We build conveyors, fans and farm machines, and the ends of their shafts run in bearings bolted to welded frames.
We need a two-bolt pillow block bearing, complete with guards, to become our common unit for 25 mm shafts.

1. Volume: 50,000 units a year.
2. Mounting: a flat frame face with two M10 bolts. To ISO 3228, the shaft axis is 36.5 mm above the frame and the bolt slots are 13 x 19 mm at 105 mm centres.
3. Shaft: plain 25 mm bar, h7 to h9, without shoulders or keyways. It turns in either direction. It ends inside the unit, up to 20 mm past the unit's centre.
4. Working load: 2 kN across the shaft with 0.5 kN along it, for 15,000 hours at 300 rpm. Fans run at up to 1,500 rpm with lighter loads.
5. Standing load: 7 kN in any direction across the shaft.
6. Our frames are welded and not machined true. The shaft may lie up to 1.5 degrees out of line, either way.
7. Room: 155 mm long, 55 mm along the shaft and 80 mm high, over everything. Mass up to 1.1 kg.
8. Surroundings: dust, crop waste and daily hosing with cold water, from -15 to 80 °C.
9. Guarding: nothing that turns may be exposed except the shaft where it enters. Guards must come off and go back with ordinary hand tools, and must have no fasteners that can drop into the machine.
10. Greasing: delivered greased, with the grease entry closed against dirt. Our grease guns fit DIN 71412 nipples.
11. Renewal: with the shaft drawn out, a worn bearing must be replaceable while the housing stays bolted down.

## Design

**What the loads ask of the bearing**

15,000 hours at 300 rpm is 270 million turns under 2 kN. The 0.5 kN of thrust is a quarter of the radial load, too little to shorten the life of a deep-groove ball bearing of this size. The standing load of 7 kN sets the static rating, and it can also pull the housing upward or push it sideways.

Eight balls of 8.5 mm on a 39 mm circle give a dynamic rating of 1.3 x 59.6 x 8^(2/3) x 8.5^1.8 = 14.6 kN. I count on 14 kN. The life is then (14 / 2)³ = 343 million turns, or 19,000 hours. The static rating is 13.6 x 8 x 8.5² = 7.9 kN. Balls of 7.5 mm would give 11.7 kN and only 200 million turns.

**Letting the shaft lie crooked**

An ordinary ball bearing in a rigid bore accepts a small fraction of a degree, so 1.5 degrees needs a joint. One choice is a double-row self-aligning bearing on a tapered sleeve. For a 25 mm shaft that bearing is 62 mm across, which leaves 36.5 - 31 = 5.5 mm of iron beneath it before the sole is relieved.

I choose a single-row insert with a spherical outside, 52 mm across, in a spherical seat. Seat and balls share one centre. With the sole relieved by 2.5 mm, 8 mm of iron remains under the middle of the ring. The insert's main sizes follow ISO 9628.

The seat is gauged and paired with its ring 0.01 mm tight. The insert then swings under the leverage of the shaft or a bar, but should not creep round.

**Getting the insert into a one-piece housing**

A split housing would be easy to load. Its cap screws would have to stand outside the cover recess, about 36 mm from the axis, with bosses out to about 42 mm. The washers of the frame bolts reach that far in. The cap joint would also carry every upward load.

The housing is therefore one piece, with two opposed slots that run from the rear to 2 mm past the middle of the seat. They are 22 mm wide for a ring 17 mm wide, so the insert can shift until the longer end of its inner ring clears the seat's mouth. The insert goes in edgewise and is swung square, after which it cannot leave. This limits the inner ring: at 34 mm across and 34.1 mm long its diagonal is 48.2 mm, and the seat's mouth is 49.1 mm. Renewal uses the same path, from the rear.

**Iron for the housing**

Die-cast aluminium would save mass. From 20 to 80 °C it would outgrow the steel ring by about 52 x 11e-6 x 60 = 0.034 mm and lose the 0.01 mm grip. Grey iron grows slightly less than steel. It sand casts well at 50,000 a year, with cores for the bore, the loading slots and the hollows under the feet.

The shape has drafted faces and rounded edges. The sole and bolt slots are milled, the seat and recesses turned, and the port tapped. Each foot's hollow is 7 mm high under a 16 mm pad, so about 9 mm of iron lies under the washer. The hollow narrows outward, which brings the clamp force down through its walls.

**Holding a plain shaft that reverses**

An eccentric collar tightens in one direction and can work loose in the other. Two M6 cup-point screws, 120 degrees apart in the long end of the inner ring, hold both ways. At 4 N·m each presses with about 4 / (0.2 x 0.006) = 3.3 kN, and the far wall of the bore answers with the same. Friction alone then holds 3 x 3.3 x 0.15 = 1.5 kN along the shaft, three times the thrust.

The screws need a soft, tough ring and the balls need a hard one. The inner ring is 100Cr6, annealed, with only the raceway induction hardened. The outer ring is hardened through. Both are turned from forged blanks and ground. A notch at the top of the housing's front face gives the 3 mm key its way in.

**Keeping water out and grease in**

The first barrier is the cover. Behind it a flinger turns with the inner ring, 0.5 mm inside the mouth of the outer ring. Last comes a nitrile lip on the 34 mm ground shoulder. It slants outward, so spent grease can push past it.

Where the shaft enters, a silicone seal in the cover has two lips with grease between them. At 1.5 degrees the shaft is 24.2 x tan 1.5° = 0.63 mm off centre at the outer lip. The lips are 0.9 mm tight per side, so they stay on the shaft.

**Guards without fasteners**

Screwed covers break the rule on loose fasteners, unless every screw is made captive. A push-fit polypropylene cover would creep slack at 80 °C, then shrink about 0.19 mm at -15 °C, and could drop out. Drawn 304 stainless, 0.5 mm thick, keeps its fit as long as cover and housing are equally warm.

The skirt is 0.09 mm tight in a 59 mm recess. The hoop stress is 193,000 x 0.09 / 59 = 290 MPa and the wall pressure 290 x 0.5 / 29.5 = 4.9 MPa. Over a land 3 mm long, at a friction of 0.2, that holds about 550 N. A rolled groove takes a screwdriver, which levers on the flanks of the housing. The rear cover is closed and leaves room for the shaft's end to 22.5 mm past centre.

**The grease path**

An M6 port at 45 degrees opens into a groove round the seat, and two 1.2 mm holes lead through the outer ring beside the ball track. At 1.5 degrees the holes shift up to 0.68 mm across a groove 2 mm wide and stay mostly open. A fitted nipple would leave a fouled head to clean before first use. The port is delivered with a polyethylene plug, and a DIN 71412 nipple is packed beside the unit.

**Bought parts and order of assembly**

Balls, rivets, set screws and nipples are bought.

1. Lay the inner ring off centre in the outer ring. A 4.5 mm shift opens the 5 mm gap to 9.5 mm, which passes the balls.
2. Space the balls and rivet the two cage halves round them.
3. Grease, snap in the seals, press on the flingers and start the set screws.
4. Pass the insert edgewise into its paired housing and swing it square.
5. Screw in the plug. Fit the silicone seal to the front cover, press on both covers and pack the nipple.

**Check against the brief**

- Volume: not shown yet. The processes suit 50,000 a year, but the time to gauge and pair each seat has to be worked out.
- Mounting: met; axis 36.5 mm, slots 13 x 19 mm at 105 mm.
- Shaft: met for locking in both directions and for its end, with 22.5 mm of room; open for the fit of h7 to h9 bar. The bore's limits aren't in the model yet, and must start at 25 mm.
- Working life: met by calculation, 19,000 hours.
- 1,500 rpm: to be tested. The inner lips run at 2.7 m/s, and seal friction is estimated at 10 W. For 15,000 hours the fans' load may be up to 14 / 1,350^(1/3) = 1.27 kN; the buyer has yet to state it.
- Standing load, bearing: met at the balls, 7.9 kN. Toward a set screw, 7 kN exceeds the screw's 3.3 kN of preload, so the cup may sink in and the lock slacken. Before release its hold has to be worked out, with larger screws if needed, and tested after such a load.
- Standing load, housing: to be tested. The arch has about 195 mm² of iron each side at the axis, so an upward 7 kN gives about 18 MPa of plain tension. Bending raises this to an estimated 75 MPa. The loading slots narrow the seat at the sides.
- Standing load, sideways along the frame: missed by bolts alone. Two bolts at 20 kN and a friction of 0.15 hold 6 kN. Above that the foot needs a stop block on the frame, which the buyer has not yet been asked for. Without one, each bolt needs 7 / (2 x 0.15) = 23.3 kN, and the hollow feet's strength under that is still to be calculated.
- Misalignment: met at the seat, 2 degrees each way. On the shaft the inner lip of the cover seal bends toward the end of the inner ring, and its clearance there is to be tested; if it touches, the cover must be deeper.
- Room: met, 140 x 47.2 x 71 mm. Mass: met, about 0.9 kg.
- Hosing and dust: to be tested.
- Temperature: to be tested. At -15 °C the ring loses 0.003 mm of its seat grip, and the covers open the seat by an estimated 0.004 to 0.007 mm. Little or none of the 0.01 mm may be left, so the grip must be recalculated along with the covers' new hold. The plug also needs a trial at 80 °C.
- Guarding: met for enclosure and fasteners; missed for the covers' hold, which is to be changed and tested. Covers at the loose limit keep 0.017 mm of fit at -15 °C, about 100 N of hold. Cold hosing of a hot unit cools the thin cover first and could use up the loosest fit. A cover could then drop off and leave the turning parts bare, so before release the covers need a hold that does not depend on the press fit and still yields to a screwdriver. A bead all round the skirt, 0.1 mm proud, would add 193,000 x 0.2 / 59 = 650 MPa as it passes the land, so the shape of a catch that springs past has to be worked out and tried. At the tight limit and 80 °C the skirt sees about 570 MPa, which relies on its work-hardened metal, so repeated refitting is to be tested.
- Greasing: met for the fill and the entry, if spent grease is wiped out at about every fifth greasing; missed for the covers, which greasing can push off. The covers have no vent, and 1 bar in a full one would push it with about 270 N, more than the loosest fit holds. Before release each cover therefore needs a pressure relief that opens before the cover can move, and that is tested against hosing. Against the 100 N of the loosest cold fit it would have to open below 100 N / 2,730 mm² = 0.37 bar, so its pressure has to be worked out together with the new hold.
- Renewal: met for the path, from the rear; open for the spare's fit, and a worn seat is to be tested. The price of the gripping seat is that a spare insert must be gauged to suit its housing. That is hardly possible on the frame, so from the first delivery each housing is to have its seat's size dot-peened into the arch, opposite the grease port, and spares are to be sold to match, in steps of size not yet fixed. Years of swinging may wear a seat past its mark, so the steps must include larger spares.

The model does not yet have the bore's limits, the seat's mark or the changes to the covers, which are still held by the press fit alone and have no pressure relief.

design.py (build123d, millimetres) builds the pieces and their assembly, and ends with product, the parts list, where each made piece names the folder of its shop programs. Its other words: bodies: what moves as one, the first standing still; joins: how the copies of a body hold; joints: a tree, each at 0 in the pose drawn; after: joints that move first; holds_by: the pair that keeps a setting, or hand, or load; stops: copies that meet at the end of a range; couples: gears, screws, belts and cables; order: each copy with the way it comes from, and how far; show: about six seconds of the product at work; stands: false if it is held, hung or bolted down; mounted: what a wall, door or bench holds; comes_out: pulls right out; beside: lies by the product; planet: wheels on a carrier; carries: the load of its use; yearly: how many are made in a year; spec: the ratings, loads, sizes and flows of such a product; turn: leaves its place by turning; aside: pushed off its place meanwhile; tolerances: datums, sizes and fits that matter, by piece.

FILE: design.py
"""Two-bolt pillow block bearing with protective covers, size 205."""
from math import cos, radians, sin, tan

from build123d import *


# Housing; its sole and slots are those of UCP 205 (ISO 3228)
LENGTH, WIDTH, AXIS_Z = 140, 40, 36.5
BOLT_PITCH, SLOT_L, SLOT_W = 105, 19, 13
ARCH_R, FLANK_LEAN, ROOT_R = 34.5, 3, 8
FACE_LEAN, KNEE_Z, KNEE_R = 7, 8, 40
FOOT_H, FOOT_R, EDGE_R, DRAFT = 14, 3, 1.5, 2
PAD_H, PAD_W, PAD_DRAFT, PAD_EDGE_R = 16, 29, 1.2, 0.6
PAD_ROOT_R, PAD_ROOT_ANGLE = 6, 70  # where the pads blend into the arch
RELIEF_W, RELIEF_H, SCALLOP_DEPTH = 50, 2.5, 5
POCKET_X, POCKET_L, POCKET_H, POCKET_R = 49.5, 28, 7, 5  # hollow under each foot, outline
POCKET_W, POCKET_TAPER = 30, 15  # it narrows outward, so that the bolt's washer bears over its walls
NOTCH_Y, NOTCH_W, NOTCH_H, NOTCH_DEPTH = 10.5, 24, 9, 5
NOTCH_SLOPE, NOTCH_R, NOTCH_EDGE_R = 35, 3, 1.2
SPHERE_D, SEAT_W, RECESS_D = 52, 17, 59
SEAT_GRIP = 0.01  # seat and ring are gauged and paired to this: the insert swings with a bar and does not creep
LAND_L, LEAD_L, MOUTH_D = 3, 1.1, 59.8  # a recess grips its cover on a short land, behind a lead-in
LOADING_W, LOADING_R, LOADING_PAST, LOADING_EDGE_R = 22, 27.6, 2, 2
GREASE_Y, GREASE_W, GREASE_D = 4.6, 2, 53.5
PORT_D, PORT_PITCH, PORT_ANGLE = 6, 1, 45  # M6 x 1, plugged as delivered; it takes the enclosed DIN 71412 nipple
PORT_Y = SEAT_W / 2 - PORT_D  # leaves half a diameter of wall between thread and recess

# Insert (ISO 9628); lengths count from the plane of the balls
BORE, INNER_D, LONG_END, SHORT_END, INNER_CHAMFER = 25, 34, 19.8, 14.3, 0.6
OUTER_W, OUTER_BORE = 17, 44
BALLS, BALL_D, PITCH_R = 8, 8.5, 19.5  # sized for 14 kN dynamic and 7.88 kN static, exact size
RACE_R, RADIAL_PLAY = 0.52 * BALL_D, 0.025  # the seat's grip takes up to a quarter of the play
FEED_D = 1.2  # two grease holes
SCREW_D, SCREW_L, SCREW_PITCH, SCREW_KEY, SCREW_SOCKET, SCREW_CUP = 6, 5, 1, 3, 2, 3  # ISO 4029, cup point
SCREW_Y, SCREW_ANGLES = 13.8, (0, 120)
SCREW_BACK, SCREW_BITE = 0.2, 0.1  # the cups stand clear of the bore as delivered, and bite the shaft when locked
CAGE_W, CAGE_T, CAGE_PLAY, CAGE_BEND = 3.8, 0.6, 0.15, 0.6
RIVET_D, RIVET_HOLE, RIVET_HEAD_D, RIVET_HEAD_H = 1.2, 1.3, 2.1, 0.7

# Insert seals and flingers
SEAL_Y, SEAL_W, SEAL_GROOVE_D, SEAL_MOUTH_D = 6, 1.4, 47.2, 46.4
WASHER_OD, WASHER_ID, WASHER_T = 46.2, 39, 0.4  # it just passes the mouth, and backs the seal's rim in its groove
LIP_T, LIP_LAND, LIP_SLANT, LIP_ROOT = 0.8, 0.3, 40, 0.4  # as thin as nitrile fills the mould
LIP_GRIP, RIM_GRIP, RIM_LAND = 0.3, 0.2, 0.5  # lips and rim press on their seats
FLINGER_D, FLINGER_T, FLINGER_H, FLINGER_BEND, FLINGER_Y = 45.4, 0.4, 2.4, 0.8, 8.1
FLINGER_GRIP = 0.09  # the collar stretches onto the ring, under a sleeve that stops on the ring's end
FLINGER_LIMIT = 0.035  # the collar is restruck to size, within this each way

# Covers; heights count from the rim, which stands on the floor of the recess
COVER_T, COVER_H, COVER_BEND = 0.5, 14.5, 1
COVER_GRIP = 0.09  # the plain skirt stays tight and elastic in its land, hot or cold
COVER_LIMIT = 0.045  # the skirt is ironed to size, within this each way
STEP_H, STEP_D, COVER_HOLE = 11.5, 52, 31
PRY_H, PRY_W, PRY_DEPTH, PRY_BEND = 7.2, 3, 2.2, 0.4  # a blade in this groove levers on the flank of the arch

# Cover seal
RING_D, RING_FLANGE, RING_EDGE_R = 38.5, 1.2, 0.5
RING_STEP_D, RING_HUB_D, RING_STEP = 31.5, 29, 0.65
RING_GROOVE_D, RING_GROOVE_W = COVER_HOLE + 0.2, 0.35  # the sheet is gripped at its edge and on both faces
RING_LIP_GRIP = 0.9  # the slender lips stay on a shaft that tilts 2 degrees

# Port plug and grease nipple
PLUG_D, PLUG_T, PLUG_EDGE_R, PLUG_DRAFT = 11, 1.5, 0.4, 0.1
STEM_L, STEM_BORE = 5, 3
NIPPLE_THREAD, NIPPLE_KEY, NIPPLE_HEX, NIPPLE_H = 5.5, 7, 3, 10  # DIN 71412 A
NIPPLE_NECK, NIPPLE_HEAD, NIPPLE_BORE = 4.5, 6.5, 2
NIPPLE_X, NIPPLE_Y = -40, 40  # it comes loose with the unit

# Sizes that follow
BALL_STEP = 360 / BALLS
OUTER_R, SEAT_R = SPHERE_D / 2, (SPHERE_D - SEAT_GRIP) / 2
SCREW_TOP = BORE / 2 + SCREW_BACK + SCREW_L
RACE_SHIFT = RACE_R - BALL_D / 2 - RADIAL_PLAY / 4
CAGE_POCKET_R = BALL_D / 2 + CAGE_PLAY
SKIRT_R = (RECESS_D + COVER_GRIP) / 2
CENTRE = (0, 0, AXIS_Z)
FRONT = Pos(CENTRE) * Rot(X=90)
REAR = FRONT * Rot(Y=180)
PORT = Pos(0, -PORT_Y, AXIS_Z) * Rot(Y=PORT_ANGLE) * Pos(Z=ARCH_R)


def radial(angle):
    """The way out from the shaft, at an angle from the top toward +x."""
    return Vector(sin(radians(angle)), 0, cos(radians(angle)))


def housing_body():
    """The outside of the casting, drafted both ways from its parting at y = 0."""
    shoulder = Vector(0, AXIS_Z) + Vector(ARCH_R, 0).rotate(Axis.Z, FLANK_LEAN)
    root_x = shoulder.X + (shoulder.Y - FOOT_H) * tan(radians(FLANK_LEAN))
    top = AXIS_Z + ARCH_R
    with BuildPart() as pads:
        with BuildSketch(Plane.XZ) as pad:
            with Locations((0, PAD_H)):
                Rectangle(LENGTH, PAD_H - KNEE_Z, align=(Align.CENTER, Align.MAX))
                Trapezoid(2 * root_x, ROOT_R, PAD_ROOT_ANGLE, align=(Align.CENTER, Align.MIN))
            fillet([v for v in pad.vertices() if abs(abs(v.X) - root_x) < 0.1], PAD_ROOT_R)
        extrude(amount=WIDTH / 2, taper=PAD_DRAFT, both=True)
        with BuildSketch():
            SlotCenterToCenter(BOLT_PITCH, PAD_W)
        extrude(amount=top, mode=Mode.INTERSECT)
        fillet([e for e in pads.edges() if e.center().Z > FOOT_H and abs(e.center().Y) > 1], PAD_EDGE_R)
    with BuildPart() as body:
        # Arch and feet
        with BuildSketch(Plane.XZ) as outline:
            with BuildLine():
                RadiusArc((0, top), shoulder, ARCH_R)
                Polyline(shoulder, (root_x, FOOT_H), (LENGTH / 2, FOOT_H), (LENGTH / 2, -FOOT_H), (0, -FOOT_H))
                mirror(about=Plane.YZ)
            make_face()
            fillet([v for v in outline.vertices() if abs(abs(v.X) - root_x) < 0.1], ROOT_R)
            fillet([v for v in outline.vertices() if abs(v.X) > BOLT_PITCH / 2 and v.Y > 0], FOOT_R)
        extrude(amount=WIDTH / 2 + 1, taper=DRAFT, both=True)
        # The faces lean in toward the top
        with BuildSketch(Plane.YZ) as side:
            Rectangle(WIDTH, KNEE_Z, align=(Align.CENTER, Align.MIN))
            with Locations((0, KNEE_Z)):
                Trapezoid(WIDTH, top, 90 - FACE_LEAN, align=(Align.CENTER, Align.MIN))
            fillet(side.vertices().group_by(Axis.Y)[1], KNEE_R)
        extrude(amount=LENGTH, both=True, mode=Mode.INTERSECT)
        fillet([e for e in body.edges() if e.center().Z > 1 and min(abs(v.Y) for v in e.vertices()) > 1
                and e.bounding_box().size.X < LENGTH / 2], EDGE_R)
        # Notch that gives room to the set screws' key
        with BuildSketch(Plane.XY.offset(top)):
            with Locations((0, -NOTCH_Y)):
                Trapezoid(NOTCH_W, NOTCH_DEPTH, NOTCH_SLOPE, align=(Align.CENTER, Align.MAX))
            fillet(vertices().group_by(Axis.Y)[-1], NOTCH_R)
        extrude(amount=-NOTCH_H, mode=Mode.SUBTRACT)
        fillet([e for e in body.edges(Select.NEW) if e.center().Z > top - NOTCH_H + 1], NOTCH_EDGE_R)
        # Between the feet both faces are scalloped, which lets the covers' grooves drain
        with BuildSketch():
            with BuildLine():
                scallop = SagittaArc((-RELIEF_W / 2, -WIDTH / 2), (RELIEF_W / 2, -WIDTH / 2), SCALLOP_DEPTH)
                Line(scallop @ 1, scallop @ 0)
            make_face()
            mirror(about=Plane.XZ)
        extrude(amount=AXIS_Z, mode=Mode.SUBTRACT)
        # Relief in the sole
        with BuildSketch(Plane.XZ):
            RectangleRounded(RELIEF_W, 2 * RELIEF_H, EDGE_R)
        extrude(amount=WIDTH / 2 + 1, taper=-DRAFT, both=True, mode=Mode.SUBTRACT)
        add(pads)
    return body.part


def foot_pockets():
    """The cored hollows under the feet; their sloping walls lead the bolts' clamp force down into the sole."""
    with BuildPart() as pockets:
        with BuildSketch() as mouth:
            with Locations((POCKET_X, 0)):
                Trapezoid(POCKET_W, POCKET_L, 90 - POCKET_TAPER, rotation=-90)
            fillet(vertices(), POCKET_R)
        with BuildSketch(Plane.XY.offset(POCKET_H)):
            with Locations((BOLT_PITCH / 2, 0)):
                RectangleRounded(SLOT_L + 1, SLOT_W + 1, POCKET_R)
        loft()
        extrude(mouth.sketch, amount=-POCKET_H)
        mirror(about=Plane.YZ)
    return pockets.part


def loading_slots():
    """Two cored slots in the rear of the seat, which let the insert in edgewise."""
    depth = SEAT_W + LOADING_PAST
    with BuildPart() as slots:
        with BuildSketch(Plane(REAR).offset(-LOADING_PAST)):
            Circle(LOADING_R)
            Rectangle(RECESS_D, LOADING_W, mode=Mode.INTERSECT)
            fillet(vertices(), LOADING_EDGE_R + 0.2)
        extrude(amount=depth, taper=-DRAFT)
        fillet(slots.edges().group_by(Axis.Y)[0], LOADING_EDGE_R)
    return slots.part


def make_housing():
    body, pockets, slots = housing_body(), foot_pockets(), loading_slots()
    with BuildPart() as housing:
        add(body)
        add([pockets, slots], mode=Mode.SUBTRACT)
        # Cover recesses, spherical seat and grease groove
        floor, land = SEAT_W / 2, SEAT_W / 2 + LAND_L
        with BuildSketch(Plane.XY.offset(AXIS_Z)):
            Polygon((0, floor), (RECESS_D / 2, floor), (RECESS_D / 2, land), (MOUTH_D / 2, land + LEAD_L),
                    (MOUTH_D / 2, WIDTH), (0, WIDTH), align=None)
            mirror(about=Plane.XZ)
            Circle(SEAT_R)
            with Locations((0, -GREASE_Y)):
                Rectangle(GREASE_D, GREASE_W)
            split(bisect_by=Plane.YZ)
        revolve(axis=Axis(CENTRE, (0, 1, 0)), mode=Mode.SUBTRACT)
        # Bolt slots
        with BuildSketch():
            with GridLocations(BOLT_PITCH, 0, 2, 1):
                SlotOverall(SLOT_L, SLOT_W)
        extrude(amount=PAD_H + 1, mode=Mode.SUBTRACT)
        # Grease port
        with Locations(PORT):
            Hole(PORT_D / 2, depth=ARCH_R - PITCH_R)
    return housing.part


def make_outer_ring():
    with BuildPart() as ring:
        with BuildSketch(Plane.XZ):
            Circle(OUTER_R)
            with Locations((OUTER_BORE / 2, 0)):
                Rectangle(OUTER_R, OUTER_W, align=(Align.MIN, Align.CENTER), mode=Mode.INTERSECT)
            with Locations((PITCH_R - RACE_SHIFT, 0)):
                Circle(RACE_R, mode=Mode.SUBTRACT)
            # A seal groove behind a lip at each end
            with GridLocations(0, 2 * SEAL_Y + SEAL_W, 1, 2):
                Rectangle(SEAL_GROOVE_D, SEAL_W, mode=Mode.SUBTRACT)
            with GridLocations(0, OUTER_W, 1, 2):
                Rectangle(SEAL_MOUTH_D, OUTER_W - 2 * SEAL_Y, mode=Mode.SUBTRACT)
        revolve()
        # Feed holes under the housing's grease groove
        with Locations(Pos(Z=GREASE_Y) * Rot(X=90)):
            Cylinder(FEED_D / 2, SPHERE_D, mode=Mode.SUBTRACT)
    return ring.part


def make_inner_ring():
    with BuildPart() as ring:
        with BuildSketch(Plane.XZ):
            with Locations((BORE / 2, -SHORT_END)):
                Rectangle((INNER_D - BORE) / 2, SHORT_END + LONG_END, align=Align.MIN)
            chamfer(vertices(), INNER_CHAMFER)
            with Locations((PITCH_R + RACE_SHIFT, 0)):
                Circle(RACE_R, mode=Mode.SUBTRACT)
        revolve()
        # Tapped holes for the set screws
        with Locations([Rot(Z=-a) * Pos(0, INNER_D / 2, SCREW_Y) * Rot(X=-90) for a in SCREW_ANGLES]):
            Hole(SCREW_D / 2, depth=BORE / 2)
    return ring.part


def cage_form(lift):
    """A plate with a dome over each ball, as a solid up to `lift` above the cage half's inner face."""
    with BuildPart() as dome:
        with BuildSketch(Plane.XZ):
            Circle(CAGE_POCKET_R + lift)
            with Locations((0, lift)):
                Rectangle(1.5 * BALL_D, BALL_D + lift, align=(Align.CENTER, Align.MAX))
            split(bisect_by=Plane.YZ)
            fillet(vertices().sort_by_distance((CAGE_POCKET_R + lift, lift))[0], CAGE_BEND + CAGE_T - lift)
        revolve()
    with BuildPart() as form:
        with BuildSketch(Plane.XY.offset(-BALL_D)):
            Circle(PITCH_R + BALL_D)
        extrude(amount=BALL_D + lift)
        with PolarLocations(PITCH_R, BALLS):
            add(dome)
    return form.part


def make_cage_half():
    outside, inside = cage_form(CAGE_T), cage_form(0)
    with BuildPart() as cage:
        with BuildSketch():
            Circle(PITCH_R + CAGE_W / 2)
            Circle(PITCH_R - CAGE_W / 2, mode=Mode.SUBTRACT)
        extrude(amount=BALL_D, both=True)
        add(outside, mode=Mode.INTERSECT)
        add(inside, mode=Mode.SUBTRACT)
        with PolarLocations(PITCH_R, BALLS, BALL_STEP / 2):
            Hole(RIVET_HOLE / 2)
    return cage.part


def make_seal_washer():
    with BuildPart() as washer:
        with BuildSketch():
            Circle(WASHER_OD / 2)
            Circle(WASHER_ID / 2, mode=Mode.SUBTRACT)
        extrude(amount=WASHER_T)
    return washer.part


def make_insert_seal():
    """A bead snaps into the outer ring; the lip slants outward, so that it bends onto the inner ring and lets spent grease pass."""
    rim, lip, tip = SEAL_GROOVE_D / 2 + RIM_GRIP, INNER_D / 2 - LIP_GRIP, SEAL_W - LIP_LAND
    run, back = 1 / tan(radians(LIP_SLANT)), lip + LIP_T / sin(radians(LIP_SLANT))
    with BuildPart() as seal:
        with BuildSketch(Plane.XZ):
            Polygon((WASHER_ID / 2, -LIP_ROOT), (WASHER_ID / 2, WASHER_T), (WASHER_OD / 2, WASHER_T),
                    (rim, SEAL_W - RIM_LAND), (rim, SEAL_W), (WASHER_ID / 2 - LIP_LAND, SEAL_W),
                    (back + (tip - LIP_ROOT) * run, LIP_ROOT), (back - LIP_LAND * run, SEAL_W), (lip, SEAL_W), (lip, tip),
                    (lip + (tip + LIP_ROOT) * run, -LIP_ROOT), align=None)
        revolve()
    return seal.part


def make_flinger():
    bore = (INNER_D - FLINGER_GRIP) / 2
    with BuildPart() as flinger:
        with BuildSketch(Plane.XZ):
            with Locations((bore, 0)):
                Rectangle(FLINGER_D / 2 - bore, FLINGER_T, align=Align.MIN)
                Rectangle(FLINGER_T, FLINGER_H, align=Align.MIN)
            fillet(vertices().sort_by_distance((bore + FLINGER_T, FLINGER_T))[0], FLINGER_BEND)
            fillet(vertices().sort_by_distance((bore, 0))[0], FLINGER_BEND + FLINGER_T)
        revolve()
    return flinger.part


def cover_form(inset, rim=0, rolled=True):
    """The stepped cup as a solid, `inset` under the cover's outer face, down to the height `rim`; `rolled` adds the groove."""
    skirt, step_r, step_h, top = SKIRT_R - inset, STEP_D / 2 - inset, STEP_H - inset, COVER_H - inset
    convex, concave = COVER_T - inset, inset
    corners = [(skirt, step_h, COVER_BEND + convex), (step_r, step_h, COVER_BEND + concave), (step_r, top, COVER_BEND + convex)]
    if rolled:
        floor, half = skirt - PRY_DEPTH, (PRY_W - COVER_T) / 2 + inset
        corners = [(skirt, PRY_H - half, PRY_BEND + convex), (floor, PRY_H - half, PRY_BEND + concave),
                   (floor, PRY_H + half, PRY_BEND + concave), (skirt, PRY_H + half, PRY_BEND + convex), *corners]
    with BuildPart() as form:
        with BuildSketch(Plane.XZ):
            Polygon((0, rim), (skirt, rim), *[c[:2] for c in corners], (0, top), align=None)
            for r, h, radius in corners:
                fillet(vertices().sort_by_distance((r, h))[0], radius)
        revolve()
    return form.part


def make_closed_cover():
    outside, inside = cover_form(0), cover_form(COVER_T)
    with BuildPart() as cover:
        add(outside)
        add(inside, mode=Mode.SUBTRACT)
    return cover.part


def make_open_cover():
    cup = make_closed_cover()
    with BuildPart() as cover:
        add(cup)
        Hole(COVER_HOLE / 2)
    return cover.part


def make_cover_seal():
    """Two flanges grip the cover's sheet, and two lips run on the shaft, with grease in the vee between them."""
    face, step, lip = COVER_T / 2 + RING_FLANGE, RING_STEP_D / 2, BORE / 2 - RING_LIP_GRIP
    hub, web = RING_HUB_D / 2, face - RING_STEP
    with BuildPart() as seal:
        with BuildSketch(Plane.XZ):
            Polygon((hub, 0), (RING_D / 2, 0), (RING_D / 2, face), (step, face), (step - RING_STEP, web),
                    (hub, web), (lip, face), (lip, face - LIP_LAND), align=None)
            fillet(vertices().sort_by_distance((RING_D / 2, face))[0], RING_EDGE_R)
            mirror(about=Plane.XZ)
            with Locations((RING_GROOVE_D / 2, 0)):
                Rectangle(RING_D, RING_GROOVE_W, align=(Align.MIN, Align.CENTER), mode=Mode.SUBTRACT)
        revolve()
    return seal.part


def make_port_plug():
    """A flat head that stands proud of the arch for the fingers, on a hollow stem with a moulded thread."""
    head, stem, bore = PLUG_D / 2, PORT_D / 2, STEM_BORE / 2
    with BuildPart() as plug:
        with BuildSketch(Plane.XZ):
            Polygon((0, 0), (bore - PLUG_DRAFT, 0), (bore, -STEM_L), (stem, -STEM_L), (stem, 0), (head, 0),
                    (head - PLUG_DRAFT, PLUG_T), (0, PLUG_T), align=None)
            fillet([vertices().sort_by_distance(corner)[0] for corner in ((bore, 0), (head, PLUG_T))], PLUG_EDGE_R)
        revolve()
    return plug.part


def make_grease_nipple():
    with BuildPart() as nipple:
        with BuildSketch(Plane.XZ):
            with Locations((0, NIPPLE_H - NIPPLE_NECK / 2)):
                Circle(NIPPLE_HEAD / 2)
            Rectangle(NIPPLE_KEY, NIPPLE_H, align=(Align.CENTER, Align.MIN), mode=Mode.INTERSECT)
            Rectangle(NIPPLE_NECK, NIPPLE_H, align=(Align.CENTER, Align.MIN))
            Rectangle(PORT_D, NIPPLE_THREAD, align=(Align.CENTER, Align.MAX))
            split(bisect_by=Plane.YZ)
        revolve()
        with BuildSketch():
            RegularPolygon(NIPPLE_KEY / 2, 6, major_radius=False, rotation=30)
        extrude(amount=NIPPLE_HEX)
        Hole(NIPPLE_BORE / 2)  # without its ball and spring
    return nipple.part


def make_ball():
    with BuildPart() as ball:
        Sphere(BALL_D / 2)
    return ball.part


def make_rivet():
    with BuildPart() as rivet:
        with BuildSketch(Plane.XZ):
            with BuildLine():
                head = TangentArc((0, RIVET_HEAD_H), (RIVET_HEAD_D / 2, 0), tangent=(1, 0))
                Polyline(head @ 1, (RIVET_D / 2, 0), (RIVET_D / 2, -CAGE_T), (0, -CAGE_T), head @ 0)
            make_face()
        revolve()
        mirror(about=Plane.XY.offset(-CAGE_T))
    return rivet.part


def make_set_screw():
    with BuildPart() as screw:
        Cylinder(SCREW_D / 2, SCREW_L, align=(Align.CENTER, Align.CENTER, Align.MAX))
        tip = screw.faces().sort_by(Axis.Z)[0]
        chamfer(tip.edges(), (SCREW_D - SCREW_CUP) / 2 - 0.1, angle=30, reference=tip)
        with Locations((0, 0, -SCREW_L)):
            Cone(SCREW_CUP / 2, 0, SCREW_CUP / 2 * tan(radians(30)), align=(Align.CENTER, Align.CENTER, Align.MIN), mode=Mode.SUBTRACT)
        with BuildSketch():
            RegularPolygon(SCREW_KEY / 2, 6, major_radius=False)
        extrude(amount=-SCREW_SOCKET, mode=Mode.SUBTRACT)
    return screw.part


if __name__ == "__main__":
    ball, rivet, screw, cage_half = make_ball(), make_rivet(), make_set_screw(), make_cage_half()
    washer, seal, flinger = make_seal_washer(), make_insert_seal(), make_flinger()
    assembly = Compound(children=[
        Location() * make_housing(),  # Housing-1
        FRONT * make_outer_ring(),  # Outer ring-1
        FRONT * make_inner_ring(),  # Inner ring-1
        *[FRONT * Rot(Z=-k * BALL_STEP) * Pos(Y=PITCH_R) * ball for k in range(BALLS)],  # Ball
        *[side * cage_half for side in (FRONT, REAR)],  # Cage half
        *[FRONT * Rot(Z=(k + 0.5) * BALL_STEP) * Pos(PITCH_R, 0, CAGE_T) * rivet for k in range(BALLS)],  # Rivet
        *[side * Pos(Z=SEAL_Y) * washer for side in (FRONT, REAR)],  # Seal washer
        *[side * Pos(Z=SEAL_Y) * seal for side in (FRONT, REAR)],  # Insert seal
        *[side * Pos(Z=FLINGER_Y) * flinger for side in (FRONT, REAR)],  # Flinger
        *[Pos(0, -SCREW_Y, AXIS_Z) * Rot(Y=a) * Pos(Z=SCREW_TOP) * screw for a in SCREW_ANGLES],  # Set screw
        FRONT * Pos(Z=SEAT_W / 2) * make_open_cover(),  # Open cover-1
        REAR * Pos(Z=SEAT_W / 2) * make_closed_cover(),  # Closed cover-1
        FRONT * Pos(Z=SEAT_W / 2 + COVER_H - COVER_T / 2) * make_cover_seal(),  # Cover seal-1
        PORT * make_port_plug(),  # Port plug-1
        Pos(NIPPLE_X, NIPPLE_Y, NIPPLE_KEY / 2) * Rot(Y=90) * make_grease_nipple(),  # Grease nipple-1
    ])

SIDES = {1: [0, -1, 0], 2: [0, 1, 0]}  # front and rear
BALL_NUMBERS = range(1, BALLS + 1)
RIVETS = [f"Rivet-{n}" for n in BALL_NUMBERS]
CAGE_RATIO = (1 - BALL_D / 2 / PITCH_R) / 2
BALL_RATIO = (CAGE_RATIO - 1) * (2 * PITCH_R / BALL_D - 1)
ALIGN, SCREW_IN, COVER_OFF = 2, 270, 45
SCREW_LOCKED = 360 * (SCREW_BACK + SCREW_BITE) / SCREW_PITCH
STATIC_RATING = 7880
PLUG_THREAD = {"male": True, "d": PORT_D, "pitch": PORT_PITCH, "from": [0, 0, 0], "to": [0, 0, -STEM_L]}
FILLING = sorted(range(1 - BALLS // 2, 1 + BALLS // 2), key=abs, reverse=True)  # the balls go in at the top, the lowest first

product = {
    "name": "Two-bolt pillow block bearing with covers, size 205",
    "yearly": 50000,
    "pieces": {
        "Housing": {"folder": "housing", "material": "cast iron", "finish": "#154486 paint",  # grey iron GJL-250
                    "threads": [{**PLUG_THREAD, "male": False, "from": PORT.position, "to": (PORT * Pos(Z=SEAT_R - ARCH_R)).position}]},
        "Outer ring": {"folder": "outer_ring", "material": "bearing steel 100Cr6", "finish": "steel"},
        "Inner ring": {"folder": "inner_ring", "material": "bearing steel 100Cr6", "finish": "steel"},
        "Cage half": {"folder": "cage_half", "material": "steel DC01", "finish": "steel"},
        "Seal washer": {"folder": "seal_washer", "material": "steel DC01", "finish": "steel"},
        "Insert seal": {"folder": "insert_seal", "material": "rubber NBR", "finish": "black rubber"},
        "Flinger": {"folder": "flinger", "material": "steel DC01", "finish": "blackened steel"},  # black zinc
        "Open cover": {"folder": "open_cover", "material": "stainless steel 304", "finish": "stainless steel"},
        "Closed cover": {"folder": "closed_cover", "material": "stainless steel 304", "finish": "stainless steel"},
        "Cover seal": {"folder": "cover_seal", "material": "silicone", "finish": "#b9570f rubber"},
        "Port plug": {"folder": "port_plug", "material": "LDPE", "finish": "#2468c8 plastic", "threads": [PLUG_THREAD]},
        "Ball": {"bought": f"BALL {BALL_D}"},
        "Rivet": {"bought": f"RIVET {RIVET_D}x{2 * CAGE_T}"},
        "Grease nipple": {"bought": f"grease nipple DIN 71412 A M{PORT_D}x{PORT_PITCH}", "material": "free-cutting steel 11SMnPb30",
                          "finish": "zinc steel", "grams": 3, "threads": [{**PLUG_THREAD, "to": [0, 0, -NIPPLE_THREAD]}]},
        "Set screw": {"bought": f"cup-point set screw ISO 4029 M{SCREW_D}x{SCREW_L}, 45H", "material": "alloy steel 42CrMo4",
                      "finish": "blackened steel", "grams": 0.7,
                      "threads": [{"male": True, "d": SCREW_D, "pitch": SCREW_PITCH, "from": [0, 0, 0], "to": [0, 0, -SCREW_L]}]},
    },
    "bodies": {
        "housing": ["Housing-1"],
        "outer ring": ["Outer ring-1", "Insert seal-1", "Insert seal-2", "Seal washer-1", "Seal washer-2"],
        "inner ring": ["Inner ring-1", "Flinger-1", "Flinger-2"],
        "cage": ["Cage half-1", "Cage half-2", *RIVETS],
        **{f"ball {n}": [f"Ball-{n}"] for n in BALL_NUMBERS},
        "front cover": ["Open cover-1", "Cover seal-1"],
        "rear cover": ["Closed cover-1"],
        "screw 1": ["Set screw-1"],
        "screw 2": ["Set screw-2"],
        "plug": ["Port plug-1"],
    },
    "joins": [
        *[[f"Insert seal-{n}", f"Seal washer-{n}", "overmould"] for n in SIDES],
        *[[f"Insert seal-{n}", "Outer ring-1", "snap"] for n in SIDES],
        *[[f"Flinger-{n}", "Inner ring-1", "press"] for n in SIDES],
        ["Cover seal-1", "Open cover-1", "snap"],
    ],
    "joints": [
        # The shaft sets the tilt, and the seat's grip holds it
        {"name": "align", "type": "ball", "on": "housing", "moves": "outer ring", "at": CENTRE, "axis": [0, 1, 0],
         "range": [-ALIGN, ALIGN], "holds_by": ["Outer ring-1", "Housing-1"]},
        {"name": "shaft", "type": "hinge", "on": "outer ring", "moves": "inner ring", "at": CENTRE, "axis": [0, 1, 0]},
        {"name": "cage", "type": "hinge", "on": "outer ring", "moves": "cage", "at": CENTRE, "axis": [0, 1, 0]},
        *[{"name": f"roll {n}", "type": "hinge", "on": "cage", "moves": f"ball {n}",
           "at": Vector(CENTRE) + radial((n - 1) * BALL_STEP) * PITCH_R, "axis": [0, 1, 0]} for n in BALL_NUMBERS],
        # A cover is tapped home, and prised off at its flanks
        *[{"name": name, "type": "slide", "on": "housing", "moves": name, "at": CENTRE, "axis": SIDES[n],
           "range": [0, COVER_OFF], "comes_out": True, "holds_by": [cover, "Housing-1"]}
          for n, name, cover in ((1, "front cover", "Open cover-1"), (2, "rear cover", "Closed cover-1"))],
        # The range is that in the empty bore; the user's shaft stops the set screws at SCREW_LOCKED
        *[{"name": f"lock {n}", "type": "screw", "on": "inner ring", "moves": f"screw {n}", "at": [0, -SCREW_Y, AXIS_Z],
           "axis": -radial(a), "pitch": SCREW_PITCH, "range": [-360 * SCREW_L / SCREW_PITCH, SCREW_IN], "comes_out": True,
           "after": {"front cover": COVER_OFF}} for n, a in enumerate(SCREW_ANGLES, 1)],
        {"name": "plug", "type": "screw", "on": "housing", "moves": "plug", "at": PORT.position, "axis": radial(PORT_ANGLE),
         "pitch": PORT_PITCH, "range": [0, 360 * STEM_L / PORT_PITCH], "comes_out": True},
    ],
    "stops": [{"joint": "plug", "at": 0, "between": ["Port plug-1", "Housing-1"]}],
    "couples": [
        {"follows": "cage", "drive": "shaft", "ratio": CAGE_RATIO, "between": ["Ball-1", "Outer ring-1"], "friction": True, "planet": True},
        *[{"follows": f"roll {n}", "drive": "shaft", "ratio": BALL_RATIO, "between": [f"Ball-{n}", "Inner ring-1"],
           "friction": True, "planet": True} for n in BALL_NUMBERS],
    ],
    "order": [
        # The rubber is moulded onto its washer, not pushed on
        *[{"group": f"seal {n}", "steps": [{"put": [f"Seal washer-{n}"]}, {"put": [f"Insert seal-{n}"], "from": way, "travel": 5}]}
          for n, way in SIDES.items()],
        {"group": "insert", "steps": [
            {"put": ["Outer ring-1"]},
            {"put": ["Inner ring-1"], "from": SIDES[1], "travel": 30},
            *[{"put": [f"Ball-{k % BALLS + 1}"], "turn": {"at": CENTRE, "axis": [0, 1, 0], "angle": -k * BALL_STEP},
               "aside": {"Inner ring-1": [0, 0, -4.5]}, "path": [[0, 0, -2], [0, 25, 0]]} for k in FILLING],
            *[{"put": [f"Cage half-{n}"], "from": way, "travel": 30} for n, way in SIDES.items()],
            {"put": RIVETS, "from": SIDES[1], "travel": 30},  # their second heads are closed in place
            # The fill of grease goes in before the seals and is not drawn
            *[{"put": [f"@seal {n}"], "from": way, "travel": 20} for n, way in SIDES.items()],
            *[{"put": [f"Flinger-{n}"], "from": way, "travel": 20} for n, way in SIDES.items()],
            *[{"put": [f"Set screw-{n}"], "from": radial(a), "travel": 20} for n, a in enumerate(SCREW_ANGLES, 1)],
        ]},
        {"group": "front cover", "steps": [{"put": ["Open cover-1"]}, {"put": ["Cover seal-1"], "from": SIDES[1], "travel": 10}]},
        {"put": ["Housing-1"]},
        {"put": ["@insert"], "turn": {"at": CENTRE, "axis": [1, 0, 0], "angle": -90}, "path": [[0, 7, -1.7], [0, 45, 0]]},
        {"put": ["Port plug-1"], "from": radial(PORT_ANGLE), "travel": 15},
        {"put": ["@front cover"], "from": SIDES[1], "travel": 20},
        {"put": ["Closed cover-1"], "from": SIDES[2], "travel": 20},
        {"put": ["Grease nipple-1"], "from": SIDES[2], "travel": 20},
    ],
    "show": [
        {"move": {"shaft": 360}, "seconds": 1, "steady": True},
        {"move": {"front cover": COVER_OFF, "rear cover": COVER_OFF}, "seconds": 0.8},
        {"move": {"lock 1": SCREW_LOCKED, "lock 2": SCREW_LOCKED}, "seconds": 0.6},
        {"move": {"shaft": 720, "align.tilt": ALIGN}, "seconds": 1, "steady": True},
        {"move": {"shaft": 1080, "align.tilt": -ALIGN}, "seconds": 1, "steady": True},
        {"move": {"shaft": 1440, "align.tilt": 0}, "seconds": 1, "steady": True},
        {"move": {"front cover": 0, "rear cover": 0}, "seconds": 0.8},
    ],
    "carries": [{"on": ["Inner ring-1"], "newtons": STATIC_RATING}],
    "spec": {
        "size": [LENGTH, 47, AXIS_Z + ARCH_R],
        "grams": 900,
        "mates": [["Housing-1", "UCP 205"], ["Housing-1", "M6"]],
        "loads": [{"on": "Inner ring-1", "newtons": STATIC_RATING, "way": [0, 0, -1], "at": CENTRE},
                  {"on": "Inner ring-1", "newtons": STATIC_RATING, "way": [0, 0, 1], "at": CENTRE},
                  {"on": "Inner ring-1", "newtons": STATIC_RATING, "way": [1, 0, 0], "at": CENTRE},
                  {"on": "Inner ring-1", "newtons": STATIC_RATING / 4, "way": SIDES[1], "at": CENTRE}],
        # Grease enters under the nipple, which takes the plug's place in service
        "flows": [{"of": "grease", "bar": 1, "in": (PORT * Pos(Z=-STEM_L - 1)).position,
                   "out": Vector(0, -GREASE_Y, AXIS_Z) + radial(BALL_STEP / 2) * PITCH_R, "bore": 1}],
    },
    # Covers and flingers hold by their fits alone
    "tolerances": {
        "Housing": {"features": [{"at": [RECESS_D / 2, side * (SEAT_W + LAND_L) / 2, AXIS_Z], "size": "JS7"} for side in (-1, 1)]},
        **{cover: {"features": [{"at": [SKIRT_R, 0, LAND_L / 2], "size": [-COVER_LIMIT, COVER_LIMIT]}]}
           for cover in ("Open cover", "Closed cover")},
        "Flinger": {"features": [{"at": [(INNER_D - FLINGER_GRIP) / 2, 0, FLINGER_H - FLINGER_T], "size": [-FLINGER_LIMIT, FLINGER_LIMIT]}]},
    },
    "stands": False,
    "mounted": ["Housing-1"],
    "beside": ["Grease nipple-1"],
}
